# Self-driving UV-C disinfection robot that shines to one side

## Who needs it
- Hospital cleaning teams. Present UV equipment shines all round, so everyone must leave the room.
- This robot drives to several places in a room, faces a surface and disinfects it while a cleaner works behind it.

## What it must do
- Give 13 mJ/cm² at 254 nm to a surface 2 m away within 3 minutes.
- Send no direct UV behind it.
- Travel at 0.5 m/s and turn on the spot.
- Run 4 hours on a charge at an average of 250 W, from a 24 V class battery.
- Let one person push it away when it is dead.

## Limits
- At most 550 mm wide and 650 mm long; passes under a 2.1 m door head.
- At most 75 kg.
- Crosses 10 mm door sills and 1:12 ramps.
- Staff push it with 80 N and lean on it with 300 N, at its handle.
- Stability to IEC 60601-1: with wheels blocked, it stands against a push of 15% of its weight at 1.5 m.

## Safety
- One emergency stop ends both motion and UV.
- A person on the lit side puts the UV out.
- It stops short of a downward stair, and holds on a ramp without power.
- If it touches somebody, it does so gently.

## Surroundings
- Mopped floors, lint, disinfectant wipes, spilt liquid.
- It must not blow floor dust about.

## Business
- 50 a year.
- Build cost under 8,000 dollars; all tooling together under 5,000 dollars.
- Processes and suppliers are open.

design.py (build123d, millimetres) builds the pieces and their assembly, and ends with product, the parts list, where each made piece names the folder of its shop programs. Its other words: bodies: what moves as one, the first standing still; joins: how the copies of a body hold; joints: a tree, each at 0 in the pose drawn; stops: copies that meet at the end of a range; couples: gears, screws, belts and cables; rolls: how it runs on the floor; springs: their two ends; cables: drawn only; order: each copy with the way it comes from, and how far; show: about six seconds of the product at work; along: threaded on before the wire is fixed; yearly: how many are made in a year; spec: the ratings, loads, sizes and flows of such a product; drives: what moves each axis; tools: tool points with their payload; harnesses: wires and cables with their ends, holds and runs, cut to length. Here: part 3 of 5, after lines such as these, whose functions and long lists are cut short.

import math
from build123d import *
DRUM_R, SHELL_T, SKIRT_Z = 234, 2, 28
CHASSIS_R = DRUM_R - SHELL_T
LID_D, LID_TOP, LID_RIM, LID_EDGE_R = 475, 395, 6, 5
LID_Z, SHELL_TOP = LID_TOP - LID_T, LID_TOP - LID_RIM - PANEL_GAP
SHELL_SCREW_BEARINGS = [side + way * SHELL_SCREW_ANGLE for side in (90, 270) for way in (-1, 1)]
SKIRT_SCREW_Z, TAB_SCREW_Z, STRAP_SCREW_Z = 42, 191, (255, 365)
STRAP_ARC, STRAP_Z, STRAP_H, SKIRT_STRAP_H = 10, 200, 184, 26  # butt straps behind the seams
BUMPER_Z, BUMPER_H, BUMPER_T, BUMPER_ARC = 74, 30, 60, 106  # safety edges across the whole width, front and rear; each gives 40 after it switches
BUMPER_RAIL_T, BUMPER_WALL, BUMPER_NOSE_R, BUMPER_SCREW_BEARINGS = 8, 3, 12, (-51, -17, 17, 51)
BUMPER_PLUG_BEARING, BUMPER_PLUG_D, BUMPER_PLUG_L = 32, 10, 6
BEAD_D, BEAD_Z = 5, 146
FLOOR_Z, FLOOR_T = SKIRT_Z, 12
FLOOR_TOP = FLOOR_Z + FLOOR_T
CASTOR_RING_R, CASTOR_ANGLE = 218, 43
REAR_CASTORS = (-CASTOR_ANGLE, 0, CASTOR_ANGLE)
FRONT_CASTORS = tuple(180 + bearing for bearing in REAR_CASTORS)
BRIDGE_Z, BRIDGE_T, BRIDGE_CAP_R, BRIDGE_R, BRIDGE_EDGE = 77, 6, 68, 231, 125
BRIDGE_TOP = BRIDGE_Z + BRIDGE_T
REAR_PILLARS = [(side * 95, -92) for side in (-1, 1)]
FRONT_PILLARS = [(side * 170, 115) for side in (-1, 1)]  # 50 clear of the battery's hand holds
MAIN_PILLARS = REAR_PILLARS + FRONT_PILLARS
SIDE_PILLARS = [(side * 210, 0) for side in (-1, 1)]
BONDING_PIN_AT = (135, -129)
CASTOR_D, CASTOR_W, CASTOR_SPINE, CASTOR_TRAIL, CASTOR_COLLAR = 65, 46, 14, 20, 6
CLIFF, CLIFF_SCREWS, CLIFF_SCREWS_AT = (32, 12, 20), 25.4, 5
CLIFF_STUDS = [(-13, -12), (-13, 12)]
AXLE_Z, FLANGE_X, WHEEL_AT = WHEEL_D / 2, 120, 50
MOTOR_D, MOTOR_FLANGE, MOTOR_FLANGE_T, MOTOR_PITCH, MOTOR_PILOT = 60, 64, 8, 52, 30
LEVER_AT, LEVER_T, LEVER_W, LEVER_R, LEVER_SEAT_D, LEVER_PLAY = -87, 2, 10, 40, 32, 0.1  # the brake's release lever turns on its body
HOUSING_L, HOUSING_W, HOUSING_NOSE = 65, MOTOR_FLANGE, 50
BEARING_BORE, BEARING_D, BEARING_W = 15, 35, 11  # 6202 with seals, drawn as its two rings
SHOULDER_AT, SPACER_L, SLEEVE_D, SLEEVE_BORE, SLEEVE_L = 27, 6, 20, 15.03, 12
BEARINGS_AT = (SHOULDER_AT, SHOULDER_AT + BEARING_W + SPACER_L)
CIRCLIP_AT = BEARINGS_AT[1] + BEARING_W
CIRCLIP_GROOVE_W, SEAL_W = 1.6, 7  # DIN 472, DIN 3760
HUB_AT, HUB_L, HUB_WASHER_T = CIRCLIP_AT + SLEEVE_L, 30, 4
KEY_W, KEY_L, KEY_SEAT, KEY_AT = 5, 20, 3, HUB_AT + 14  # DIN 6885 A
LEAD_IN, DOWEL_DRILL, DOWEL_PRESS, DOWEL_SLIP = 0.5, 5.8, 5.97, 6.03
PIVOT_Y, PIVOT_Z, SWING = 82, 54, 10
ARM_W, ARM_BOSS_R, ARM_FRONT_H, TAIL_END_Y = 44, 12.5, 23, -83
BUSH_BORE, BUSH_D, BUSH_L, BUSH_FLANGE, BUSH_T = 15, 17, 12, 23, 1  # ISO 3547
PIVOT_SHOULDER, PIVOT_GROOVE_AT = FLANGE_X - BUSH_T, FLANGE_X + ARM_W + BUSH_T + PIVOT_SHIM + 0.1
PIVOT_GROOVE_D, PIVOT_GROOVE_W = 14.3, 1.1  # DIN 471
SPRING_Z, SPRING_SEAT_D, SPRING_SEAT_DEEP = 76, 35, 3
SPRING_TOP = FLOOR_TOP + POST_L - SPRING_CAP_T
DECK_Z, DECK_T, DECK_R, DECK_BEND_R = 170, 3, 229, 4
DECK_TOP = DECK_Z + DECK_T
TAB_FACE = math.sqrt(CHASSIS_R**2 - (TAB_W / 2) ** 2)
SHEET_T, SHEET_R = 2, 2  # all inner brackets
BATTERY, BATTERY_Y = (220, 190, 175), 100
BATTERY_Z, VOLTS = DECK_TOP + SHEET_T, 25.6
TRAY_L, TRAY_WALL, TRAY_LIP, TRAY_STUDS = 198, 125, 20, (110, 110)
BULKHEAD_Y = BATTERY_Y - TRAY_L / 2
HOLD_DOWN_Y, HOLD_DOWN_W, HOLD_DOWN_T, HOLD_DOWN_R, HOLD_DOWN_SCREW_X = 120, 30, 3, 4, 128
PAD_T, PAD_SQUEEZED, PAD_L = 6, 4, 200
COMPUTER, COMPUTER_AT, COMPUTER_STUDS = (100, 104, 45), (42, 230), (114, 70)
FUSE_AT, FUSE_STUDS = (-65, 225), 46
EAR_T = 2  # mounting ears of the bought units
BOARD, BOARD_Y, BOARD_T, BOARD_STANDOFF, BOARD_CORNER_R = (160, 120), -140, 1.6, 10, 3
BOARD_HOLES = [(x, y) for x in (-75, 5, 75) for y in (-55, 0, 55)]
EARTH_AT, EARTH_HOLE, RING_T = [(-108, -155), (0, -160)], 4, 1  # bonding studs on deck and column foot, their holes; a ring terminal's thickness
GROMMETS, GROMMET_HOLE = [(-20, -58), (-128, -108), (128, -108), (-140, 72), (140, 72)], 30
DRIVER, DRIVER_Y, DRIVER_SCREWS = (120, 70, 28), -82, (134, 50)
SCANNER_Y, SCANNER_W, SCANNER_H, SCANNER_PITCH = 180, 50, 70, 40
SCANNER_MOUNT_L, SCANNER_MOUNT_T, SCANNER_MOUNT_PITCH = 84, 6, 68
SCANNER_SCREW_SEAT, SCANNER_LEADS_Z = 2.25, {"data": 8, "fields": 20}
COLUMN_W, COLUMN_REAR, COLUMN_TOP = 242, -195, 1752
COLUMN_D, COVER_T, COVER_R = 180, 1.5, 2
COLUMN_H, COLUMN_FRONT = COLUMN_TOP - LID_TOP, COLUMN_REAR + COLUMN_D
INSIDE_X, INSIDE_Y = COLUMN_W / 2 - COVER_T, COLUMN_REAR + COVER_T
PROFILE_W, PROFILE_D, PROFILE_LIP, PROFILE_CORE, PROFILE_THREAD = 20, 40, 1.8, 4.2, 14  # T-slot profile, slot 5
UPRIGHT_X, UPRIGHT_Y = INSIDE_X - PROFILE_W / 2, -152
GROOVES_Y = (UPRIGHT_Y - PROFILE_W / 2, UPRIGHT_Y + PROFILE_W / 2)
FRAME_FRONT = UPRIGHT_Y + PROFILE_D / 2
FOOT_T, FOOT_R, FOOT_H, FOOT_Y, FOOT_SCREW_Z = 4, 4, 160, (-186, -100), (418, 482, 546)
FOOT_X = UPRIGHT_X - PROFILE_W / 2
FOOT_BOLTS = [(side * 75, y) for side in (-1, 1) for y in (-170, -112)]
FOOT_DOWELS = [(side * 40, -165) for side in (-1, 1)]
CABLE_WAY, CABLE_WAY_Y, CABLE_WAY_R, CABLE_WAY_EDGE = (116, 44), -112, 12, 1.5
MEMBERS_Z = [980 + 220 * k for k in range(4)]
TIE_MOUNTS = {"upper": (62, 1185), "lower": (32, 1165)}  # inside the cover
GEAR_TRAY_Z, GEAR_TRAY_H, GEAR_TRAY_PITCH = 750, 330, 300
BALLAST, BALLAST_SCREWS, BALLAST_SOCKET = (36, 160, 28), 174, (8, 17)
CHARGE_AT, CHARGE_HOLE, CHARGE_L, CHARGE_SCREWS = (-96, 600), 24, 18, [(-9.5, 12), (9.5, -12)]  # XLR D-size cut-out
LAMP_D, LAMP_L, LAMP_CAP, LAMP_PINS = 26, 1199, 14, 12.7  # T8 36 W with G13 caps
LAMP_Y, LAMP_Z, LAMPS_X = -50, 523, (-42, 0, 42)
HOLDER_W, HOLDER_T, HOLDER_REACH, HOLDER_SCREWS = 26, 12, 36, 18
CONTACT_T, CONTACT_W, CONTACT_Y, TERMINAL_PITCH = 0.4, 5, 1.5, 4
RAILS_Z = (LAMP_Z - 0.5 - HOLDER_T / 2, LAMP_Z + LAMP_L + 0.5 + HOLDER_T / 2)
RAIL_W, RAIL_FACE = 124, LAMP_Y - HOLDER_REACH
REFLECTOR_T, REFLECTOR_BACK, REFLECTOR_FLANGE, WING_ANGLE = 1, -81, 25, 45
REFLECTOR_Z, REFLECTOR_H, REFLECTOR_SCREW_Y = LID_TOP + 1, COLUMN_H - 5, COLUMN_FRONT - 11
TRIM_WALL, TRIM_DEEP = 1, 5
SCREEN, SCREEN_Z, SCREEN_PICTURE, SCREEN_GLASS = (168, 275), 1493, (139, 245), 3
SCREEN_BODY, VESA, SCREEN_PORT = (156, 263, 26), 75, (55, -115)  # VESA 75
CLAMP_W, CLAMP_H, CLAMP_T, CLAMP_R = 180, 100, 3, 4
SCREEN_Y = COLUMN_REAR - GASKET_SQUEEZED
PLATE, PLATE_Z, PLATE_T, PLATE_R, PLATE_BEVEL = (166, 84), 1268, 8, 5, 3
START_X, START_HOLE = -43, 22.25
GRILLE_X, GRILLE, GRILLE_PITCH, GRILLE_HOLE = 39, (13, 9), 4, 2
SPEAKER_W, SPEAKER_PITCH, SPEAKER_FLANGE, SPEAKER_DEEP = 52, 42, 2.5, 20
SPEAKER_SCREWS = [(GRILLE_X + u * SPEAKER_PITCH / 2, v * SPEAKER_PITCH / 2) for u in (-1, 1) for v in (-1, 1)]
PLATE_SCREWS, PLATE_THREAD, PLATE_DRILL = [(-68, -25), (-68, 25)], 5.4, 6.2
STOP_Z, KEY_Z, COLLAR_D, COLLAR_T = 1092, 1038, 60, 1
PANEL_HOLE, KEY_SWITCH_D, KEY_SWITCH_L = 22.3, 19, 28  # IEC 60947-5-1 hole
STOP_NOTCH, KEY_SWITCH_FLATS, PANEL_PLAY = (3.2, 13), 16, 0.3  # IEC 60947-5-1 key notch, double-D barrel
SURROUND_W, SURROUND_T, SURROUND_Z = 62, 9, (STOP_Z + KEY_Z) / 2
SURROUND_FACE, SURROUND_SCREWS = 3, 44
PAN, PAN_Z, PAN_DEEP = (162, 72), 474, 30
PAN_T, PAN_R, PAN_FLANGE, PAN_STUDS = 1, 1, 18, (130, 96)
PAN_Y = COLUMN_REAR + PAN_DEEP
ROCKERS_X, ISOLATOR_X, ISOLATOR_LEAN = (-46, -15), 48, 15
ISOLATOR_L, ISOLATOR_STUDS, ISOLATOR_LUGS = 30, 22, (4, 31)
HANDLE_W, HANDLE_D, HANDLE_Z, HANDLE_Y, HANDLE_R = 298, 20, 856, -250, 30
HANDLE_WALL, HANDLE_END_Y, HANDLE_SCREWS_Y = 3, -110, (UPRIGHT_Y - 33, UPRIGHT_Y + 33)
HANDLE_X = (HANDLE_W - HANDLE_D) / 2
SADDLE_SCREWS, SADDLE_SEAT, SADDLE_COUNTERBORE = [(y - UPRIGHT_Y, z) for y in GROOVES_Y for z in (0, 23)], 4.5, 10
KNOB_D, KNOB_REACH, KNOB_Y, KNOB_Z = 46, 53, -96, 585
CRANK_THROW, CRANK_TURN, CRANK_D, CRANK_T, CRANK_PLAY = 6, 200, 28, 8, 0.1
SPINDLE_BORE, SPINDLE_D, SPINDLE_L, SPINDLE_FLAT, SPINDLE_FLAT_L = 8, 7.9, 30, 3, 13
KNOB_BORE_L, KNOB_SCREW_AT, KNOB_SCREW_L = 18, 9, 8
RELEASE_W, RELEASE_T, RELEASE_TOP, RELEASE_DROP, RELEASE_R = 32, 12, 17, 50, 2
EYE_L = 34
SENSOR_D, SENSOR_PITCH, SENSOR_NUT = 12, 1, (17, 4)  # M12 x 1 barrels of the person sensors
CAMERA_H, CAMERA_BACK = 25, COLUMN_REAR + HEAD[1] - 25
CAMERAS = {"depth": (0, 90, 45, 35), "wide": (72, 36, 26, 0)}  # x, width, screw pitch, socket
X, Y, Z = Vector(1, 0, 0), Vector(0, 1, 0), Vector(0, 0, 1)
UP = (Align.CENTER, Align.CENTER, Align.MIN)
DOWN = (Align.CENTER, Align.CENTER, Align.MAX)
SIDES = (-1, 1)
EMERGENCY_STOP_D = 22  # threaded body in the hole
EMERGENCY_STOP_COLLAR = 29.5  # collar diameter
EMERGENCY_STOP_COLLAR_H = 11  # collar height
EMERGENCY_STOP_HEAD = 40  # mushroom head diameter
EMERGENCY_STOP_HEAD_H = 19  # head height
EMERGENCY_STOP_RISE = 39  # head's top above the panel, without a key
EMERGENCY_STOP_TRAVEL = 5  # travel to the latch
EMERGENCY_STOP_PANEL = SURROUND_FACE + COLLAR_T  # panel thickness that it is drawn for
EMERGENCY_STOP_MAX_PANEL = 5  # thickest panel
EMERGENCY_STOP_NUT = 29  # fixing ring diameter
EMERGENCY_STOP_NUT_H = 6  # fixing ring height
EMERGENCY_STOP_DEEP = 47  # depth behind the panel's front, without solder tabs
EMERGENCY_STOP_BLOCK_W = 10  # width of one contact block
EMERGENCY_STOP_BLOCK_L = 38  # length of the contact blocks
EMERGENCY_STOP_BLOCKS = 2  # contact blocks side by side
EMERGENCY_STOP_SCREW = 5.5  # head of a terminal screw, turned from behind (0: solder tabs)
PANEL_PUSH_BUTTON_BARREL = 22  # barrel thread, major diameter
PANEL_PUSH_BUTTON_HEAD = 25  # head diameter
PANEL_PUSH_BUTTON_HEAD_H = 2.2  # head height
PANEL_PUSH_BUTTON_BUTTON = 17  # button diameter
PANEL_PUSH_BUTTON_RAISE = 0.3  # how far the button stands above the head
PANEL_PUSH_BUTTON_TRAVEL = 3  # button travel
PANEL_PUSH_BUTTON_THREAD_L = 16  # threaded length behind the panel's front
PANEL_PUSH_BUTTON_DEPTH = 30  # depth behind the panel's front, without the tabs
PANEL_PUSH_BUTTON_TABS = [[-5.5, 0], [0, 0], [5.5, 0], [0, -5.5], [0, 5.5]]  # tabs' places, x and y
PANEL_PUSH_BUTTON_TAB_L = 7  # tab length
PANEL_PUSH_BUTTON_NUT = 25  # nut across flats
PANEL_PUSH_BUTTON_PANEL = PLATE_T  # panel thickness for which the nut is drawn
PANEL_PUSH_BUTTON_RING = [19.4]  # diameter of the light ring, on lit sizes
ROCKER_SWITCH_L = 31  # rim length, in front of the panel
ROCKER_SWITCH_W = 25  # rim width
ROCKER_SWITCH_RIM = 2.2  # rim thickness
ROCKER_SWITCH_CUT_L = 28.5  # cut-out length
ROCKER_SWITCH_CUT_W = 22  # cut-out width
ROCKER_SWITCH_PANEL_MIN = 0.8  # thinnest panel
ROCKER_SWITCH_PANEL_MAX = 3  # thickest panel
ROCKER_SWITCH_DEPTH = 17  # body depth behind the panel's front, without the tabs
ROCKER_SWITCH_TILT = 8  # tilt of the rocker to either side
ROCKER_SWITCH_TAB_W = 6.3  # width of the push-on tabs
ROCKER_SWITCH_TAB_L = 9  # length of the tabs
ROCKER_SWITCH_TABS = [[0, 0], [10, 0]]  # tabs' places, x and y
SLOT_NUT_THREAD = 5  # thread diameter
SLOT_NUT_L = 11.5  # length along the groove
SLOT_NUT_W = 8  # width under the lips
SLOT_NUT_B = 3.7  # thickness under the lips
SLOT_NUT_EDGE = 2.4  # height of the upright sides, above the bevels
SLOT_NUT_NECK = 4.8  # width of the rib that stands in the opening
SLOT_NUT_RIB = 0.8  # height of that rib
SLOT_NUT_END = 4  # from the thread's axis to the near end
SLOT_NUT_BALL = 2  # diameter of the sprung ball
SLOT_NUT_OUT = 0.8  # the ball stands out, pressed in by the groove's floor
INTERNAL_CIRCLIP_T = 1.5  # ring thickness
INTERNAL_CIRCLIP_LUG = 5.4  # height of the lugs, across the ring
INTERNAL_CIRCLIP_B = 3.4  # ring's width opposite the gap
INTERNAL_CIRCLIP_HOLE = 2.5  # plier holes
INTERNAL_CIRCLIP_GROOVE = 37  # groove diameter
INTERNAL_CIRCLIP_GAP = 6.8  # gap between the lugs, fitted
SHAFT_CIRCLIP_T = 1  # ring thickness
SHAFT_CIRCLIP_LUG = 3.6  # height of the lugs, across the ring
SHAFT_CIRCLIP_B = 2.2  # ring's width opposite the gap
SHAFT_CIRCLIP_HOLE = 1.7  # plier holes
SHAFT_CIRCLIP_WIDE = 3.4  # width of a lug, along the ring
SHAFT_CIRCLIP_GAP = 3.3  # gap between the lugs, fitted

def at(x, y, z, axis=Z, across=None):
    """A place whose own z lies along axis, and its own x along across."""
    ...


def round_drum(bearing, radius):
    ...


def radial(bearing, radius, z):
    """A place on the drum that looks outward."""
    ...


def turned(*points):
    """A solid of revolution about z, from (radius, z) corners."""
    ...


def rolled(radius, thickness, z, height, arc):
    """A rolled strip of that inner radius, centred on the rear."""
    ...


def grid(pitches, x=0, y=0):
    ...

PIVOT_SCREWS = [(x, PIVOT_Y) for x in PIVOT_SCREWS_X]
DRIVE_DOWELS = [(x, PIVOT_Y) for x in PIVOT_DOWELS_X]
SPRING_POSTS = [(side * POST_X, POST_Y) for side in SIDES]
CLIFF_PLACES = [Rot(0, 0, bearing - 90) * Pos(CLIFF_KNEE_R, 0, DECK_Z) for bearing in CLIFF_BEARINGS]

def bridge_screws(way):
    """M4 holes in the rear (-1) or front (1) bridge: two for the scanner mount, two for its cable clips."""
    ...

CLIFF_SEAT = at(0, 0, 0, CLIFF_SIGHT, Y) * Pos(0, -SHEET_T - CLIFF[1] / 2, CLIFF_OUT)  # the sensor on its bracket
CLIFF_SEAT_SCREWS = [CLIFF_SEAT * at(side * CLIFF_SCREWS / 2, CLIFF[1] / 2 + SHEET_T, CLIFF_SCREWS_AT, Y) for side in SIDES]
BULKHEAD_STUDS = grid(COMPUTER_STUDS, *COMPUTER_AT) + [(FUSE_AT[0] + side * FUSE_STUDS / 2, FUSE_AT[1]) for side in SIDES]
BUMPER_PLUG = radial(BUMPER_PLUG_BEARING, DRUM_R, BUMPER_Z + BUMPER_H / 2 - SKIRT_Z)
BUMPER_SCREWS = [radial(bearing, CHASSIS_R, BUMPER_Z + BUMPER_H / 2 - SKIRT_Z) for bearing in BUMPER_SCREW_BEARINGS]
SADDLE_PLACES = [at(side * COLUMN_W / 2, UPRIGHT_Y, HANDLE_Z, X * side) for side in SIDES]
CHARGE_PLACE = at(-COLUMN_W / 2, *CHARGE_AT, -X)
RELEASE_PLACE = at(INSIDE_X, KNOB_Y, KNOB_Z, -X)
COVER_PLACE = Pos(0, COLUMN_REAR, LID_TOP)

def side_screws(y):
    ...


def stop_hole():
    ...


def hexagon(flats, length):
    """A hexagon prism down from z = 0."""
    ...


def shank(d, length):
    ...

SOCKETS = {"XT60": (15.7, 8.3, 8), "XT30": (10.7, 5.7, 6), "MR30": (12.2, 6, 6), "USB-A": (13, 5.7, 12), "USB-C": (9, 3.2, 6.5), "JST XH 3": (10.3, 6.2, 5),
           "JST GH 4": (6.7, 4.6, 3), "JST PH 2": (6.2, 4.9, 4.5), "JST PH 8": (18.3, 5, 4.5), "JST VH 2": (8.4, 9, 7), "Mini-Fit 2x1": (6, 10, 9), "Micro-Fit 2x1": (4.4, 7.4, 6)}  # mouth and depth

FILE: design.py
def make_key_switch():
    with BuildPart() as switch:
        Cylinder(11.5, 3, align=UP)
        chamfer(switch.edges().sort_by(Axis.Z)[-1], 1.2)
        with BuildSketch():
            Circle(KEY_SWITCH_D / 2)
            Rectangle(KEY_SWITCH_FLATS, KEY_SWITCH_D + 1, mode=Mode.INTERSECT)
        extrude(amount=-14)
        Cylinder(KEY_SWITCH_FLATS / 2 - 0.2, KEY_SWITCH_L, align=DOWN)
        Hole(6.05, 12)
        with Locations((-4, 0, -KEY_SWITCH_L), (4, 0, -KEY_SWITCH_L)):
            Box(0.5, 2.8, 6, align=DOWN)
    return switch.part


def make_key_barrel():
    with BuildPart() as barrel:
        with Locations((0, 0, 3.5)):
            Cylinder(6, 15.45, align=DOWN)
            Box(1.8, 8, 10, align=DOWN, mode=Mode.SUBTRACT)
    return barrel.part


def make_key_switch_nut():
    with BuildPart() as nut:
        add(hexagon(22, 3))
        Hole(KEY_SWITCH_D / 2)
    return nut.part


def make_isolator():
    """The panel's back lies on z = 0."""
    with BuildPart() as isolator:
        Cylinder(20, ISOLATOR_L, align=DOWN)
        fillet(isolator.edges().sort_by(Axis.Z)[0], 3)
        Cylinder(11, 12, align=UP)
        Box(*ISOLATOR_LUGS, PAN_T - 0.1, align=UP)
        Cylinder(6.05, 12, align=UP, mode=Mode.SUBTRACT)
        with Locations(Pos(0, 0, 3) * Rot(0, 0, 90 - ISOLATOR_LEAN)):  # bayonet: the key comes out only when off
            Cylinder(8.8, 2.7, mode=Mode.SUBTRACT)
            Box(17.4, 2.8, 9, align=UP, mode=Mode.SUBTRACT)
        with Locations(*[(0, side * ISOLATOR_STUDS / 2, -ISOLATOR_L) for side in SIDES]):
            add(hexagon(10, 3))
            add(shank(6, 14))
    return isolator.part


def make_isolator_ring():
    with BuildPart() as nut:
        Cylinder(17, 7, align=UP)
        chamfer(nut.edges().sort_by(Axis.Z)[-1], 1.5)
        with PolarLocations(17.5, 12):
            Hole(1.5)
        Hole(11)
    return nut.part


def make_isolator_key():
    with BuildPart() as key:
        with BuildSketch(Plane.XY.offset(13)):
            Circle(8)
            with Locations((10, 0)):
                SlotOverall(42, 7)
        extrude(amount=11)
        fillet(key.edges().group_by(Axis.Z)[-1], 1.5)
        with Locations((0, 0, 0.05)):
            Cylinder(6, 14, align=UP)
        with Locations(at(0, 0, 3, X)):
            Cylinder(1.25, 16.5)
    return key.part


def make_charge_socket():
    with BuildPart() as socket:
        with BuildSketch():
            RectangleRounded(26, 31, 3.5)
            with Locations(*CHARGE_SCREWS):
                Circle(1.6, mode=Mode.SUBTRACT)
        extrude(amount=EAR_T)
        Cylinder(CHARGE_HOLE / 2 - 0.2, CHARGE_L, align=DOWN)
        with BuildSketch(Plane.XY.offset(EAR_T)):
            Circle(9.7)
            Circle(7.9, mode=Mode.SUBTRACT)
            with Locations((-4, 0), (4, 0), (0, -4)):
                Circle(1.25)
        extrude(amount=-14, mode=Mode.SUBTRACT)
    return socket.part


def make_socket_frame():
    with BuildPart() as frame:
        with BuildSketch():
            RectangleRounded(28, 31, 3.5)
        extrude(amount=-3)
        Hole(CHARGE_HOLE / 2)
        with Locations(*CHARGE_SCREWS):
            Hole(1.5)
    return frame.part


def make_side_knob():
    r = KNOB_D / 2
    with BuildPart() as knob:
        with BuildSketch(Plane.XZ):
            with BuildLine():
                Polyline((0, KNOB_REACH), (0, 0), (6, 0), (6, 4), (10, 6))
                Spline((10, 6), (16, 11), (r, 23), (19, 41), (0, KNOB_REACH), tangents=((1, 0.5), (-1, 0)))
            make_face()
        revolve(axis=Axis.Z)
        Cylinder(SPINDLE_BORE / 2, KNOB_BORE_L, align=UP, mode=Mode.SUBTRACT)
        with Locations(at(0, 0, KNOB_SCREW_AT, -Y)):
            Cylinder(2, r, align=UP, mode=Mode.SUBTRACT)
    return knob.part

def make_edge_trim():
    """The edges of cover and reflector end at y = 0 in its groove."""
    groove = COVER_T + REFLECTOR_T
    with BuildPart() as trim:
        with BuildSketch():
            with Locations((0, TRIM_WALL)):
                RectangleRounded(groove + 2 * TRIM_WALL, TRIM_DEEP + TRIM_WALL, 0.9, align=(Align.CENTER, Align.MAX))
            Rectangle(groove, TRIM_DEEP, align=(Align.CENTER, Align.MAX), mode=Mode.SUBTRACT)
        extrude(amount=REFLECTOR_H)
    return trim.part


def make_bonding_pin():
    with BuildPart() as pin:
        Cylinder(3, 17, align=UP)
        fillet(pin.edges().sort_by(Axis.Z)[-1], 1.5)
        with Locations((0, 0, 3)):
            add(hexagon(10, 3))
        add(shank(6, 10))
    return pin.part


def make_person_sensor():
    with BuildPart() as sensor:
        Cylinder(SENSOR_D / 2 + 1, 5, align=UP)
        fillet(sensor.edges().sort_by(Axis.Z)[-1], 4)
        Cylinder(SENSOR_D / 2, EYE_L, align=DOWN)
        chamfer(sensor.edges().sort_by(Axis.Z)[0], LEAD_IN)
        with Locations((0, 0, -EYE_L)):
            Box(*SOCKETS["JST GH 4"], align=UP, mode=Mode.SUBTRACT)
    return sensor.part


def make_cliff_sensor():
    """Its lead leaves at z = 0, and it looks toward +z."""
    with BuildPart() as sensor:
        Box(*CLIFF, align=UP)
        fillet(sensor.edges().filter_by(Axis.Y), 1)
        with Locations(*[(side * 6, 0, CLIFF[2]) for side in SIDES]):  # sender and receiver
            Cylinder(2.5, 0.5, align=DOWN, mode=Mode.SUBTRACT)
        with Locations(*[at(side * CLIFF_SCREWS / 2, 0, CLIFF_SCREWS_AT, Y) for side in SIDES]):
            Hole(1.5)
    return sensor.part


def make_edge_rail():
    """In its shell's coordinates."""
    with BuildPart() as rail:
        add(rolled(DRUM_R, BUMPER_RAIL_T, BUMPER_Z - SKIRT_Z, BUMPER_H, BUMPER_ARC))
        with Locations(*BUMPER_SCREWS):
            Hole(2, 2 * BUMPER_RAIL_T)
        with Locations(BUMPER_PLUG):
            Hole(BUMPER_PLUG_D / 2 + 1, 2 * BUMPER_RAIL_T)
    return rail.part


def make_safety_edge():
    """A hollow profile with closed ends, in its shell's coordinates; its socket reaches through rail and shell."""
    with BuildSketch() as section:
        with Locations((DRUM_R + BUMPER_RAIL_T, BUMPER_Z - SKIRT_Z)):
            Rectangle(BUMPER_T - BUMPER_RAIL_T, BUMPER_H, align=Align.MIN)
        fillet(section.vertices().group_by(Axis.X)[-1], BUMPER_NOSE_R)
    with BuildPart() as edge:
        with BuildSketch(Plane.XZ.rotated((0, 0, -90 - BUMPER_ARC / 2))):
            add(section.sketch)
        revolve(axis=Axis.Z, revolution_arc=BUMPER_ARC)
        with BuildSketch(Plane.XZ.rotated((0, 0, -90 - (BUMPER_ARC - 1) / 2))):
            add(section.sketch)
            offset(amount=-BUMPER_WALL)
        revolve(axis=Axis.Z, revolution_arc=BUMPER_ARC - 1, mode=Mode.SUBTRACT)
        with Locations(BUMPER_PLUG * Pos(0, 0, -BUMPER_PLUG_L)):
            Cylinder(BUMPER_PLUG_D / 2, BUMPER_PLUG_L + BUMPER_RAIL_T + 1, align=UP)
            Box(*SOCKETS["JST PH 2"], align=UP, mode=Mode.SUBTRACT)
        with Locations((0, -DRUM_R - BUMPER_T / 2, BUMPER_Z - SKIRT_Z)):  # vent and drain
            Hole(3, BUMPER_WALL + 1)
    return edge.part


def camera(kind, lenses, lens_d):
    """Its back lies on z = 0."""
    _, width, pitch, socket = CAMERAS[kind]
    with BuildPart() as case:
        with BuildSketch():
            RectangleRounded(width, CAMERA_H, 2)
        extrude(amount=CAMERA_H)
        with Locations(*[(x, 0, CAMERA_H) for x in lenses]):
            Cone(lens_d / 2 - 1.5, lens_d / 2, 1.5, align=DOWN, mode=Mode.SUBTRACT)
        with GridLocations(pitch, 0, 2, 1):
            Hole(1.5, 6)
        with Locations((socket, 0)):
            Box(*SOCKETS["USB-C"], align=UP, mode=Mode.SUBTRACT)
    return case.part


def make_depth_camera():
    return camera("depth", (-32, -17, 4, 33), 11)


def make_wide_camera():
    return camera("wide", (0,), 17)


def make_aerial():
    with BuildPart() as aerial:
        with BuildSketch():
            RectangleRounded(70, 22, 4)
        extrude(amount=6)
    return aerial.part


def stop_spigot():
    """The barbed end onto which the contact blocks clip."""
    return turned((0, 0), (9.5, 0), (9.5, -2), (10, -2), (9.3, -5), (0, -5))


def make_stop_collar():
    with BuildPart() as collar:
        Cylinder(COLLAR_D / 2, COLLAR_T, align=UP)
        extrude(stop_hole(), amount=COLLAR_T, mode=Mode.SUBTRACT)
    return collar.part


def make_emergency_stop_body():
    with BuildPart() as body:
        Cylinder(EMERGENCY_STOP_COLLAR / 2, EMERGENCY_STOP_COLLAR_H, align=(Align.CENTER, Align.CENTER, Align.MIN))
        fillet(body.edges().group_by(Axis.Z)[-1], 1.2)
        Cylinder(EMERGENCY_STOP_D / 2, EMERGENCY_STOP_MAX_PANEL + EMERGENCY_STOP_NUT_H + 2, rotation=(180, 0, 0), align=(Align.CENTER, Align.CENTER, Align.MIN))
        with Locations((0, 0, -EMERGENCY_STOP_MAX_PANEL - EMERGENCY_STOP_NUT_H - 2)):
            add(stop_spigot())
        Box(STOP_NOTCH[0] - PANEL_PLAY, STOP_NOTCH[1] - PANEL_PLAY, EMERGENCY_STOP_PANEL - 0.5, align=(Align.CENTER, Align.MIN, Align.MAX))  # key against turning
        with Locations((0, 0, EMERGENCY_STOP_COLLAR_H)):
            Cylinder(0.41 * EMERGENCY_STOP_D + 0.15, 2 * EMERGENCY_STOP_TRAVEL + 2, mode=Mode.SUBTRACT)  # the head's stem slides here
    return body.part


def make_emergency_stop_head():
    with BuildPart() as head:
        with Locations((0, 0, EMERGENCY_STOP_RISE - EMERGENCY_STOP_HEAD_H / 2)):
            Cylinder(EMERGENCY_STOP_HEAD / 2, EMERGENCY_STOP_HEAD_H)
        fillet(head.edges().group_by(Axis.Z)[-1], 0.5 * EMERGENCY_STOP_HEAD_H)
        fillet(head.edges().group_by(Axis.Z)[0], 1.5)
        with Locations((0, 0, EMERGENCY_STOP_COLLAR_H - 0.8)):
            Cylinder(0.41 * EMERGENCY_STOP_D, EMERGENCY_STOP_RISE - EMERGENCY_STOP_COLLAR_H - 2, align=(Align.CENTER, Align.CENTER, Align.MIN))
    return head.part


def make_emergency_stop_nut():
    with BuildPart() as nut:
        with Locations((0, 0, -EMERGENCY_STOP_PANEL - EMERGENCY_STOP_NUT_H / 2)):
            Cylinder(EMERGENCY_STOP_NUT / 2, EMERGENCY_STOP_NUT_H)
            with PolarLocations(EMERGENCY_STOP_NUT / 2, 12):
                Cylinder(0.05 * EMERGENCY_STOP_NUT, EMERGENCY_STOP_NUT_H, mode=Mode.SUBTRACT)
            Cylinder(EMERGENCY_STOP_D / 2, EMERGENCY_STOP_NUT_H, mode=Mode.SUBTRACT)
    return nut.part


def make_emergency_stop_contacts():
    top = -EMERGENCY_STOP_MAX_PANEL - EMERGENCY_STOP_NUT_H - 2
    with BuildPart() as contacts:
        with Locations((0, 0, top - 3)):
            Box(EMERGENCY_STOP_COLLAR, EMERGENCY_STOP_COLLAR, 6)  # coupling on the body's end
        fillet(contacts.edges().filter_by(Axis.Z), 2)
        with Locations((0, 0, top)):
            add(stop_spigot(), mode=Mode.SUBTRACT)
        with Locations((0, 0, (top - 6 - EMERGENCY_STOP_DEEP) / 2)):
            with GridLocations(EMERGENCY_STOP_BLOCK_W, 0, EMERGENCY_STOP_BLOCKS, 1):
                Box(EMERGENCY_STOP_BLOCK_W - 0.3, EMERGENCY_STOP_BLOCK_L, EMERGENCY_STOP_DEEP + top - 6)
        with GridLocations(EMERGENCY_STOP_BLOCK_W, EMERGENCY_STOP_BLOCK_L, EMERGENCY_STOP_BLOCKS, 2):
            with Locations((0, 0, 8 - EMERGENCY_STOP_DEEP)):
                Box(4.5, 12, 4.5, mode=Mode.SUBTRACT)  # the wire goes in at the block's end
        with GridLocations(EMERGENCY_STOP_BLOCK_W, EMERGENCY_STOP_BLOCK_L - 10, EMERGENCY_STOP_BLOCKS, 2):
            with Locations((0, 0, -EMERGENCY_STOP_DEEP)):
                Cylinder(EMERGENCY_STOP_SCREW / 2 + 0.5, 6, mode=Mode.SUBTRACT)
            with Locations((0, 0, 2.2 - EMERGENCY_STOP_DEEP)):
                Cylinder(EMERGENCY_STOP_SCREW / 2, 2.4)  # terminal screw, sunk
            with Locations((0, 0, 1 - EMERGENCY_STOP_DEEP)):
                Box(EMERGENCY_STOP_SCREW, 1, 1.6, mode=Mode.SUBTRACT)
    return contacts.part


def make_panel_push_button_body():
    with BuildPart() as body:
        with Locations((0, 0, PANEL_PUSH_BUTTON_HEAD_H / 2)):
            Cylinder(PANEL_PUSH_BUTTON_HEAD / 2, PANEL_PUSH_BUTTON_HEAD_H)
        chamfer(body.edges().sort_by(Axis.Z)[-1], 0.8)
        with Locations((0, 0, -PANEL_PUSH_BUTTON_THREAD_L / 2)):
            Cylinder(PANEL_PUSH_BUTTON_BARREL / 2, PANEL_PUSH_BUTTON_THREAD_L)
        with Locations((0, 0, -PANEL_PUSH_BUTTON_DEPTH / 2)):
            Cylinder(PANEL_PUSH_BUTTON_BARREL / 2 - 1, PANEL_PUSH_BUTTON_DEPTH)  # plastic switch block
        with Locations(*[(x, y, -PANEL_PUSH_BUTTON_DEPTH - PANEL_PUSH_BUTTON_TAB_L / 2) for x, y in PANEL_PUSH_BUTTON_TABS]):
            Box(0.5, 2.2 if PANEL_PUSH_BUTTON_BARREL < 14 else 2.8, PANEL_PUSH_BUTTON_TAB_L)
        with Locations(*[Location((x, y, -PANEL_PUSH_BUTTON_DEPTH - PANEL_PUSH_BUTTON_TAB_L + 2), (0, 90, 0)) for x, y in PANEL_PUSH_BUTTON_TABS]):
            Cylinder(0.6, 1, mode=Mode.SUBTRACT)
        for ring in PANEL_PUSH_BUTTON_RING:  # light ring round the button
            with Locations((0, 0, PANEL_PUSH_BUTTON_HEAD_H)):
                Cylinder(ring / 2, 0.5, mode=Mode.SUBTRACT)
        with Locations((0, 0, PANEL_PUSH_BUTTON_HEAD_H - 2.6 - PANEL_PUSH_BUTTON_TRAVEL)):
            Cylinder(PANEL_PUSH_BUTTON_BUTTON / 2 + 0.1, 9, align=(Align.CENTER, Align.CENTER, Align.MIN), mode=Mode.SUBTRACT)
    return body.part


def make_panel_push_button_button():
    with BuildPart() as button:
        with Locations((0, 0, PANEL_PUSH_BUTTON_HEAD_H - 2.5)):
            Cylinder(PANEL_PUSH_BUTTON_BUTTON / 2, 2.5 + PANEL_PUSH_BUTTON_RAISE, align=(Align.CENTER, Align.CENTER, Align.MIN))
        fillet(button.edges().sort_by(Axis.Z)[-1], 0.25)
    return button.part


def make_panel_push_button_nut():
    with BuildPart() as nut:
        with BuildSketch(Plane.XY.offset(-PANEL_PUSH_BUTTON_PANEL)):
            RegularPolygon(PANEL_PUSH_BUTTON_NUT / 2, 6, major_radius=False)
            Circle(PANEL_PUSH_BUTTON_BARREL / 2 + 0.04, mode=Mode.SUBTRACT)
        extrude(amount=-3)
    return nut.part


def make_rocker_switch_housing():
    with BuildPart() as housing:
        with Locations((0, 0, ROCKER_SWITCH_RIM / 2)):
            Box(ROCKER_SWITCH_L, ROCKER_SWITCH_W, ROCKER_SWITCH_RIM)
        fillet(housing.edges().filter_by(Axis.Z), 1)
        chamfer(housing.faces().sort_by(Axis.Z)[-1].edges(), 0.5)
        with Locations((0, 0, -ROCKER_SWITCH_DEPTH / 2)):
            Box(ROCKER_SWITCH_CUT_L - 0.3, ROCKER_SWITCH_CUT_W - 0.3, ROCKER_SWITCH_DEPTH)
        with BuildSketch(Plane.XZ):  # snap wedges at both ends; their slopes take every panel thickness
            end = ROCKER_SWITCH_CUT_L / 2 - 0.2
            Polygon((end, -ROCKER_SWITCH_PANEL_MIN), (end + 0.75, -ROCKER_SWITCH_PANEL_MAX - 0.4), (end, -ROCKER_SWITCH_DEPTH * 0.65), align=None)
            mirror(about=Plane.YZ)
        extrude(amount=ROCKER_SWITCH_CUT_W * 0.22, both=True)
        with Locations((0, 0, -2.5 - ROCKER_SWITCH_L / 10)):  # well for the rocker
            Box(ROCKER_SWITCH_CUT_L - 2.3, ROCKER_SWITCH_CUT_W - 1.7, ROCKER_SWITCH_L, align=(Align.CENTER, Align.CENTER, Align.MIN), mode=Mode.SUBTRACT)
        with Locations(Location((0, 0, ROCKER_SWITCH_RIM / 2), (90, 0, 0))):
            Cylinder(0.65, ROCKER_SWITCH_CUT_W - 0.8, mode=Mode.SUBTRACT)  # the rocker's pivots snap in here
        with Locations(*[(x, y, -ROCKER_SWITCH_DEPTH - ROCKER_SWITCH_TAB_L / 2) for x, y in ROCKER_SWITCH_TABS]):
            Box(0.8, ROCKER_SWITCH_TAB_W, ROCKER_SWITCH_TAB_L)
        with Locations(*[Location((x, y, -ROCKER_SWITCH_DEPTH - ROCKER_SWITCH_TAB_L * 0.6), (0, 90, 0)) for x, y in ROCKER_SWITCH_TABS]):
            Cylinder(ROCKER_SWITCH_TAB_W / 7, 2, mode=Mode.SUBTRACT)
    return housing.part


def make_rocker_switch_rocker():
    r, slope = ROCKER_SWITCH_CUT_L / 2 - 1.3, math.tan(math.radians(ROCKER_SWITCH_TILT))
    top = ROCKER_SWITCH_RIM / 2 + 0.3  # height of the V's bottom above the pivot
    with BuildPart() as level:
        with BuildSketch(Plane.XZ):
            Circle(r)
            Polygon((0, top), (r, top + r * slope), (r, -2), (-r, -2), (-r, top + r * slope), align=None, mode=Mode.INTERSECT)
        extrude(amount=ROCKER_SWITCH_CUT_W / 2 - 1, both=True)
        with Locations(Location((0, 0, 0), (90, 0, 0))):
            Cylinder(0.6, ROCKER_SWITCH_CUT_W - 0.9)
    with BuildPart() as rocker:
        with Locations(Location((0, 0, ROCKER_SWITCH_RIM / 2), (0, -ROCKER_SWITCH_TILT, 0))):
            add(level.part)
    return rocker.part


def make_slot_nut_nut():
    low = SLOT_NUT_W / 2 - (SLOT_NUT_B - SLOT_NUT_EDGE)  # half the width of the underside, between 45 degree bevels
    with BuildPart() as nut:
        with BuildSketch(Plane.YZ.offset(-SLOT_NUT_END)):
            with BuildLine():
                Polyline((-SLOT_NUT_W / 2, 0), (-SLOT_NUT_W / 2, -SLOT_NUT_EDGE), (-low, -SLOT_NUT_B), (low, -SLOT_NUT_B), (SLOT_NUT_W / 2, -SLOT_NUT_EDGE), (SLOT_NUT_W / 2, 0),
                         (SLOT_NUT_NECK / 2, 0), (SLOT_NUT_NECK / 2, SLOT_NUT_RIB), (-SLOT_NUT_NECK / 2, SLOT_NUT_RIB), (-SLOT_NUT_NECK / 2, 0), close=True)
            make_face()
        extrude(amount=SLOT_NUT_L)
        with Locations((SLOT_NUT_L - SLOT_NUT_END - SLOT_NUT_BALL / 2 - 0.6, 0, SLOT_NUT_BALL / 2 - SLOT_NUT_B - SLOT_NUT_OUT)):
            Sphere(SLOT_NUT_BALL / 2)  # the sprung ball, which presses on the groove's floor
        Cylinder(SLOT_NUT_THREAD / 2, 4 * SLOT_NUT_B, mode=Mode.SUBTRACT)
    return nut.part


def make_internal_circlip_ring():
    outer = INTERNAL_CIRCLIP_GROOVE / 2  # it presses on the groove's floor
    reach, across = outer - INTERNAL_CIRCLIP_LUG + INTERNAL_CIRCLIP_HOLE, INTERNAL_CIRCLIP_GAP / 2 + INTERNAL_CIRCLIP_HOLE  # a plier hole from the middle of the ring, and of the gap
    turn = math.asin(across / reach)
    with BuildPart() as ring:
        with BuildSketch() as flat:
            Circle(outer + INTERNAL_CIRCLIP_B)
            with Locations((0, -0.2 * INTERNAL_CIRCLIP_B)):
                Circle(outer - 0.8 * INTERNAL_CIRCLIP_B, mode=Mode.SUBTRACT)  # off centre: the ring thins towards its lugs
            with Locations(Location((0, 0, 0), (0, 0, math.degrees(turn)))):
                with Locations((-INTERNAL_CIRCLIP_GAP / 4, -outer)):
                    Rectangle(2 * INTERNAL_CIRCLIP_HOLE + INTERNAL_CIRCLIP_GAP / 2, 2 * INTERNAL_CIRCLIP_LUG)
            mirror(about=Plane.YZ)
            Circle(outer, mode=Mode.INTERSECT)
            Rectangle(INTERNAL_CIRCLIP_GAP, 2 * outer, align=(Align.CENTER, Align.MAX), mode=Mode.SUBTRACT)
            fillet(flat.vertices(), 0.2 * INTERNAL_CIRCLIP_B)
            with Locations(*[(side * across, -reach * math.cos(turn)) for side in (-1, 1)]):
                Circle(INTERNAL_CIRCLIP_HOLE / 2, mode=Mode.SUBTRACT)  # for the pliers
        extrude(amount=INTERNAL_CIRCLIP_T)
    return ring.part


def make_shaft_circlip():
    inner, across = PIVOT_GROOVE_D / 2, (SHAFT_CIRCLIP_GAP + SHAFT_CIRCLIP_WIDE) / 2
    with BuildPart() as clip:
        with BuildSketch() as flat:
            with Locations((0, 0.2 * SHAFT_CIRCLIP_B)):
                Circle(inner + 0.8 * SHAFT_CIRCLIP_B)  # off centre: the ring thins towards its lugs
            with Locations(*[(side * across, -0.6 * inner) for side in SIDES]):
                Rectangle(SHAFT_CIRCLIP_WIDE, inner + SHAFT_CIRCLIP_LUG, align=(Align.CENTER, Align.MAX))
            Circle(inner + SHAFT_CIRCLIP_LUG, mode=Mode.INTERSECT)
            Circle(inner, mode=Mode.SUBTRACT)
            Rectangle(SHAFT_CIRCLIP_GAP, inner + 2 * SHAFT_CIRCLIP_LUG, align=(Align.CENTER, Align.MAX), mode=Mode.SUBTRACT)
            fillet(flat.vertices(), 0.15 * SHAFT_CIRCLIP_B)
            down = math.sqrt((inner + SHAFT_CIRCLIP_LUG - SHAFT_CIRCLIP_HOLE) ** 2 - across**2)
            with Locations(*[(side * across, -down) for side in SIDES]):
                Circle(SHAFT_CIRCLIP_HOLE / 2, mode=Mode.SUBTRACT)  # for the pliers
        extrude(amount=SHAFT_CIRCLIP_T)
    return clip.part


# ---------------------------------------------------------------- where the copies stand


def level(points, z, axis=Z):
    """Places at (x, y) points on one level."""
    return [at(x, y, z, axis) for x, y in points]


def upright(points, y, axis=-Y):
    """Places at (x, z) points of an upright panel."""
    return [at(x, y, z, axis) for x, z in points]


def on(places, *points):
    """Places at points given in the coordinates of other places."""
    return [place * Pos(*point) for place in places for point in points]


def slot_nuts(side):
    """One behind each screw of gusset, rungs, cover and saddle."""
    outer, inner = side * (INSIDE_X - PROFILE_LIP), side * (FOOT_X + PROFILE_LIP)
    outside = [p.position for p in side_screws(GROOVES_Y[1]) + on(SADDLE_PLACES, *SADDLE_SCREWS)]
    return ([at(inner, y, z, X * -side, Z) for y in GROOVES_Y for z in FOOT_SCREW_Z]
            + [at(side * UPRIGHT_X, FRAME_FRONT - PROFILE_LIP, z, Y, Z) for z in RUNGS_Z]
            + [at(outer, p.Y, p.Z, X * side, Z) for p in outside if p.X * side > 0])


FLIP = Rot(180, 0, 0)
DRIVES = [at(side * FLANGE_X, 0, AXLE_Z, X * side) for side in SIDES]
PIVOTS = [at(0, PIVOT_Y, PIVOT_Z, X * side) for side in SIDES]
LEVERS = [at(side * (FLANGE_X + LEVER_AT), 0, AXLE_Z, X) for side in SIDES]
CASTORS = level([round_drum(b, CASTOR_RING_R) for b in REAR_CASTORS + FRONT_CASTORS], BRIDGE_Z)
SCANNERS = [Rot(0, 0, b) * Pos(0, -SCANNER_Y, BRIDGE_TOP) for b in (0, 180)]
HOLD_DOWN_SCREWS = [(side * HOLD_DOWN_SCREW_X, HOLD_DOWN_Y) for side in SIDES]
FRONT_SHELL_PLACE = Pos(0, 0, SKIRT_Z) * Rot(0, 0, 180)
EDGE_PLACES = [FRONT_SHELL_PLACE, Pos(0, 0, SKIRT_Z)]  # front, then rear
RUNGS_Z = [RAILS_Z[0], GEAR_TRAY_Z - GEAR_TRAY_PITCH / 2, GEAR_TRAY_Z + GEAR_TRAY_PITCH / 2, *MEMBERS_Z, RAILS_Z[1]]
BALLAST_FIXINGS = [(x, GEAR_TRAY_Z + side * BALLAST_SCREWS / 2) for x in LAMPS_X for side in SIDES]
HOLDERS = [at(x, RAIL_FACE, z, Y, X * way) for z, way in zip(RAILS_Z, SIDES) for x in LAMPS_X]
SURROUND_FIXINGS = [(side * SURROUND_SCREWS / 2, SURROUND_Z) for side in SIDES]
EARTH_STUDS = [at(*EARTH_AT[0], DECK_TOP), at(*EARTH_AT[1], LID_TOP + FOOT_T)]
START_PLACE = at(START_X, COLUMN_REAR - PLATE_T, PLATE_Z, -Y)
STOP_PLACE = at(0, COLUMN_REAR - SURROUND_T - COLLAR_T, STOP_Z, -Y)
KEY_PLACE = at(0, COLUMN_REAR - SURROUND_T, KEY_Z, -Y)
ROCKERS = [at(x, PAN_Y, PAN_Z, -Y, Z) for x in ROCKERS_X]
ISOLATOR_PLACE = at(ISOLATOR_X, PAN_Y + PAN_T, PAN_Z, -Y)
CRANK_PLACE = RELEASE_PLACE * Pos(0, 0, RELEASE_T + CRANK_PLAY)

PLACES = {
    # chassis
    "Floor plate": [Pos(0, 0, FLOOR_Z)],
    "Castor well": [Rot(0, 0, b) * Pos(0, -CASTOR_RING_R, FLOOR_TOP) * Rot(0, 0, 180) for b in REAR_CASTORS + FRONT_CASTORS],
    "Rear bridge": [Pos(0, 0, BRIDGE_Z)],
    "Front bridge": [Pos(0, 0, BRIDGE_Z)],
    "Lower pillar": level(REAR_PILLARS, FLOOR_TOP),
    "Front pillar": level(FRONT_PILLARS, BRIDGE_TOP),
    "Pillar screw": level(REAR_PILLARS, FLOOR_Z, -Z),
    "Front pillar screw": level(FRONT_PILLARS, BRIDGE_Z, -Z),
    # suspension, left then right
    "Pivot shaft": PIVOTS[1:],
    "Drive dowel": level(DRIVE_DOWELS, FLOOR_Z + 3),
    "Pivot screw": level(PIVOT_SCREWS, FLOOR_Z, -Z),
    "Pivot bush": [p * at(0, 0, x, way) for p in PIVOTS for x, way in ((FLANGE_X, -Z), (FLANGE_X + ARM_W, Z))],
    "Pivot shim": on(PIVOTS, (0, 0, FLANGE_X + ARM_W + BUSH_T)),
    "Pivot circlip": on(PIVOTS, (0, 0, PIVOT_GROOVE_AT)),
    "Droop pad": level(SPRING_POSTS, FLOOR_TOP),
    "Wheel spring": level(SPRING_POSTS, SPRING_Z),
    "Spring cap": level(SPRING_POSTS, SPRING_TOP, -Z),
    "Spring post": level(SPRING_POSTS, FLOOR_TOP),
    # drives, left then right
    "Left drive housing": DRIVES[:1],
    "Right drive housing": DRIVES[1:],
    "Axle": DRIVES,
    "Bearing inner ring": on(DRIVES, *[(0, 0, z) for z in BEARINGS_AT]),
    "Bearing outer ring": on(DRIVES, *[(0, 0, z) for z in BEARINGS_AT]),
    "Inner spacer": on(DRIVES, (0, 0, SHOULDER_AT + BEARING_W)),
    "Outer spacer": on(DRIVES, (0, 0, SHOULDER_AT + BEARING_W)),
    "Seal sleeve": on(DRIVES, (0, 0, CIRCLIP_AT)),
    "Bore circlip": on(DRIVES, (0, 0, CIRCLIP_AT)),
    "Shaft seal": on(DRIVES, (0, 0, HOUSING_L - SEAL_W)),
    "Wheel key": [p * at(0, BEARING_BORE / 2 - KEY_SEAT, KEY_AT, Y, Z) for p in DRIVES],
    "Drive wheel": on(DRIVES, (0, 0, WHEEL_AT)),
    "Drive tyre": on(DRIVES, (0, 0, WHEEL_AT)),
    "Wheel washer": on(DRIVES, (0, 0, HUB_AT + HUB_L)),
    "Wheel screw": on(DRIVES, (0, 0, HUB_AT + HUB_L + HUB_WASHER_T)),
    "Gearmotor case": DRIVES,
    "Gearmotor shaft": DRIVES,
    "Brake lever": LEVERS,
    "Cable stop": LEVERS,
    "Gearmotor screw": [p * at(x, y, -MOTOR_FLANGE_T, -Z) for p in DRIVES for x, y in grid((MOTOR_PITCH, MOTOR_PITCH))],
    "Motor driver": [Pos(0, DRIVER_Y, FLOOR_TOP)],
    "Driver screw": level(grid(DRIVER_SCREWS, y=DRIVER_Y), FLOOR_TOP + EAR_T),
    # castors, rear then front
    "Castor stem": CASTORS,
    "Castor body": CASTORS,
    "Castor wheels": [p * at(0, -CASTOR_TRAIL, CASTOR_D / 2 - BRIDGE_Z, X) for p in CASTORS],
    "Castor nut": on(CASTORS, (0, 0, BRIDGE_T)),
    # cliff sensors
    "Cliff bracket": CLIFF_PLACES,
    "Cliff sensor": [p * CLIFF_SEAT for p in CLIFF_PLACES],
    "Cliff screw": [p * screw for p in CLIFF_PLACES for screw in CLIFF_SEAT_SCREWS],
    "Cliff stud": [p * at(x, y, DECK_T, -Z) for p in CLIFF_PLACES for x, y in CLIFF_STUDS],
    "Cliff nut": [p * at(x, y, -SHEET_T, -Z) for p in CLIFF_PLACES for x, y in CLIFF_STUDS],
    # laser scanners, rear then front
    "Scanner mount": SCANNERS,
    "Laser scanner": on(SCANNERS, (0, 0, SCANNER_MOUNT_T)),
    "Scanner screw": [p * at(side * SCANNER_PITCH / 2, 0, SCANNER_SCREW_SEAT, -Z) for p in SCANNERS for side in SIDES],
    "Mount screw": level(bridge_screws(-1)[:2] + bridge_screws(1)[:2], BRIDGE_TOP + SCANNER_MOUNT_T),
    "Cable clip": [at(x, y, BRIDGE_TOP, Z, X * -way) for way in SIDES for x, y in bridge_screws(way)[2:]],
    "Clip screw": level(bridge_screws(-1)[2:] + bridge_screws(1)[2:], BRIDGE_TOP + 2),

    # deck
    "Deck": [Pos(0, 0, DECK_Z)],
    "Tab nut": [radial(b, TAB_FACE - DECK_T, TAB_SCREW_Z) * FLIP for b in SHELL_SCREW_BEARINGS],
    "Strap nut": level(HOLD_DOWN_SCREWS, DECK_Z, -Z),
    "Board standoff": level([(x, BOARD_Y + y) for x, y in BOARD_HOLES], DECK_Z),
    "Grommet": level(GROMMETS, DECK_Z),
    "Control board": [Pos(0, BOARD_Y, DECK_Z + BOARD_STANDOFF)],
    "Board screw": level([(x, BOARD_Y + y) for x, y in BOARD_HOLES], DECK_Z + BOARD_STANDOFF + BOARD_T),
    "Earth stud": [place * Pos(0, 0, -t) for place, t in zip(EARTH_STUDS, (DECK_T, FOOT_T))],
    "Earth nut": on(EARTH_STUDS, (0, 0, RING_T)),
    "Battery tray": [Pos(0, BATTERY_Y, DECK_TOP)],
    "Tray stud": level(grid(TRAY_STUDS, y=BATTERY_Y), BATTERY_Z, -Z),
    "Tray nut": level(grid(TRAY_STUDS, y=BATTERY_Y), DECK_Z, -Z),
    "Bulkhead stud": upright(BULKHEAD_STUDS, BULKHEAD_Y + SHEET_T),
    "Bulkhead nut": upright(BULKHEAD_STUDS, BULKHEAD_Y - EAR_T),
    "Computer": upright([COMPUTER_AT], BULKHEAD_Y),
    "Main fuse": upright([FUSE_AT], BULKHEAD_Y),
    "Battery": [Pos(0, BATTERY_Y, BATTERY_Z)],
    "Battery strap": [Pos(0, HOLD_DOWN_Y, DECK_TOP)],
    "Battery pad": [Pos(0, HOLD_DOWN_Y, BATTERY_Z + BATTERY[2] + PAD_SQUEEZED - PAD_T)],
    "Strap screw": level(HOLD_DOWN_SCREWS, DECK_TOP + HOLD_DOWN_T),
    "Pillar stud": level(MAIN_PILLARS, DECK_TOP + 13),
    "Upper pillar": [at(x, y, DECK_TOP, Z, Y) for x, y in MAIN_PILLARS + SIDE_PILLARS],
    "Deck screw": level(SIDE_PILLARS, DECK_Z, -Z),
    # lid and shells
    "Lid": [Pos(0, 0, LID_Z)],
    "Lid screw": level(REAR_PILLARS + SIDE_PILLARS, LID_TOP),
    "Front lid screw": level(FRONT_PILLARS, LID_TOP),
    "Cable upstand": [Pos(0, CABLE_WAY_Y, LID_TOP)],
    "Bonding pin": level([BONDING_PIN_AT], LID_TOP),
    "Rear shell": [Pos(0, 0, SKIRT_Z)],
    "Slot bead": [Pos(0, 0, BEAD_Z)],
    "Front shell": [FRONT_SHELL_PLACE],
    "Safety edge": EDGE_PLACES,
    "Edge rail": EDGE_PLACES,
    "Edge screw": [place * p * FLIP for place in EDGE_PLACES for p in BUMPER_SCREWS],
    "Seam strap": [Pos(0, 0, STRAP_Z) * Rot(0, 0, b) for b in (90, 270)],
    "Seam nut": [radial(b, CHASSIS_R - SHEET_T, z) * FLIP for b in SHELL_SCREW_BEARINGS for z in STRAP_SCREW_Z],
    "Skirt strap": [Pos(0, 0, SKIRT_SCREW_Z - SKIRT_STRAP_H / 2) * Rot(0, 0, b) for b in (90, 270)],
    "Skirt nut": [radial(b, CHASSIS_R - SHEET_T, SKIRT_SCREW_Z) * FLIP for b in SHELL_SCREW_BEARINGS],
    "Seam screw": [radial(b, DRUM_R, z) for b in SHELL_SCREW_BEARINGS for z in (SKIRT_SCREW_Z, *STRAP_SCREW_Z)],
    "Shell screw": [radial(b, DRUM_R, TAB_SCREW_Z) for b in SHELL_SCREW_BEARINGS],
    # column frame
    "Column foot": [Pos(0, UPRIGHT_Y, LID_TOP)],
    "Foot dowel": level(FOOT_DOWELS, LID_Z + 1),
    "Foot bolt": level(FOOT_BOLTS, LID_TOP + FOOT_T),
    "Foot washer": level(FOOT_BOLTS, LID_Z, -Z),
    "Foot nut": level(FOOT_BOLTS, LID_Z - 1.6, -Z),
    "Upright": [Pos(side * UPRIGHT_X, UPRIGHT_Y, LID_TOP) for side in SIDES],
    "Slot nut": [p for side in SIDES for p in slot_nuts(side)],
    "Gusset screw": [at(side * (FOOT_X - FOOT_T), y, z, X * -side) for side in SIDES for y in GROOVES_Y for z in FOOT_SCREW_Z],
    "Cross member": [at(0, FRAME_FRONT + SHEET_T, z, -Y) for z in MEMBERS_Z],
    "Ballast tray": [at(0, FRAME_FRONT, GEAR_TRAY_Z, Y)],
    "Holder rail": [at(0, FRAME_FRONT, z, Y) for z in RAILS_Z],
    "Frame screw": upright([(side * UPRIGHT_X, z) for side in SIDES for z in RUNGS_Z], FRAME_FRONT + SHEET_T, Y),
    # lamps
    "Ballast": [at(x, FRAME_FRONT + SHEET_T, GEAR_TRAY_Z, Y, -X) for x in LAMPS_X],
    "Ballast nut": upright(BALLAST_FIXINGS, FRAME_FRONT),
    "Ballast screw": upright(BALLAST_FIXINGS, FRAME_FRONT + SHEET_T + EAR_T, Y),
    "Lamp holder": HOLDERS,
    "Holder contact": [p * Pos(0, CONTACT_Y) * Rot(0, 0, turn) for p in HOLDERS for turn in (0, 180)],
    "Holder screw": upright([(x + side * HOLDER_SCREWS / 2, z) for z in RAILS_Z for x in LAMPS_X for side in SIDES], RAIL_FACE - SHEET_T),
    "UV lamp": [Pos(x, LAMP_Y, LAMP_Z + LAMP_CAP) for x in LAMPS_X],
    "Tube cap": [at(x, LAMP_Y, z, way) for x in LAMPS_X for z, way in ((LAMP_Z, Z), (LAMP_Z + LAMP_L, -Z))],
    "Reflector": [Pos(0, REFLECTOR_BACK, REFLECTOR_Z)],
    "Reflector nut": [p * at(0, 0, -COVER_T - REFLECTOR_T, -Z) for p in side_screws(REFLECTOR_SCREW_Y)],
    "Reflector screw": side_screws(REFLECTOR_SCREW_Y),
    # cover and controls
    "Column cover": [COVER_PLACE],
    "Cover washer": side_screws(GROOVES_Y[1]),
    "Cover screw": on(side_screws(GROOVES_Y[1]), (0, 0, 1)),
    "Edge trim": [Pos(side * (COLUMN_W - COVER_T - REFLECTOR_T) / 2, COLUMN_FRONT, REFLECTOR_Z) for side in SIDES],
    "Screen gasket": upright([(0, SCREEN_Z)], COLUMN_REAR),
    "Touchscreen": upright([(0, SCREEN_Z)], SCREEN_Y),
    "Display": upright([(0, SCREEN_Z)], SCREEN_Y - SCREEN_GLASS),
    "Screen clamp": upright([(0, SCREEN_Z)], SCREEN_Y + SCREEN_BODY[2] + CLAMP_T),
    "Screen screw": upright(grid((VESA, VESA), y=SCREEN_Z), SCREEN_Y + SCREEN_BODY[2] + CLAMP_T, Y),
    "Button plate": upright([(0, PLATE_Z)], COLUMN_REAR),
    "Start button body": [START_PLACE],
    "Start button": [START_PLACE],
    "Start button nut": [START_PLACE],
    "Speaker": upright([(GRILLE_X, PLATE_Z)], INSIDE_Y),
    "Tie mount": [at(x, INSIDE_Y, z, Y) for x, z in TIE_MOUNTS.values()],
    "Speaker screw": upright([(x, PLATE_Z + z) for x, z in SPEAKER_SCREWS], INSIDE_Y + SPEAKER_FLANGE, Y),
    "Plate screw": upright([(x, PLATE_Z + z) for x, z in PLATE_SCREWS], INSIDE_Y, Y),
    "Stop surround": upright([(0, SURROUND_Z)], COLUMN_REAR),
    "Surround insert": upright(SURROUND_FIXINGS, COLUMN_REAR, Y),
    "Surround screw": upright(SURROUND_FIXINGS, INSIDE_Y, Y),
    "Stop collar": upright([(0, STOP_Z)], COLUMN_REAR - SURROUND_T),
    "Emergency stop body": [STOP_PLACE],
    "Emergency stop head": [STOP_PLACE],
    "Emergency stop nut": [STOP_PLACE],
    "Emergency stop contacts": [STOP_PLACE],
    "Key switch": [KEY_PLACE],
    "Key barrel": [KEY_PLACE],
    "Key switch nut": on([KEY_PLACE], (0, 0, -SURROUND_FACE)),
    "Switch pan": upright([(0, PAN_Z)], PAN_Y),
    "Pan stud": upright(grid(PAN_STUDS, y=PAN_Z), COLUMN_REAR, Y),
    "Pan nut": upright(grid(PAN_STUDS, y=PAN_Z), INSIDE_Y + PAN_T, Y),
    "Rocker housing": ROCKERS,
    "Rocker": ROCKERS,
    "Isolator": [ISOLATOR_PLACE],
    "Isolator ring": on([ISOLATOR_PLACE], (0, 0, PAN_T)),
    "Isolator key": [ISOLATOR_PLACE * Rot(0, 0, -ISOLATOR_LEAN)],
    "Terminal nut": [ISOLATOR_PLACE * at(0, side * ISOLATOR_STUDS / 2, -ISOLATOR_L - 3 - RING_T, -Z) for side in SIDES],
    "Charge socket": [CHARGE_PLACE],
    "Socket screw": on([CHARGE_PLACE], *[(x, y, EAR_T) for x, y in CHARGE_SCREWS]),
    "Socket frame": on([CHARGE_PLACE], (0, 0, -COVER_T)),
    "Handle": [Pos(0, HANDLE_Y, HANDLE_Z)],
    "Handle insert": [at(side * HANDLE_X, HANDLE_END_Y, HANDLE_Z, Y, X * side) for side in SIDES],
    "Handle saddle": SADDLE_PLACES,
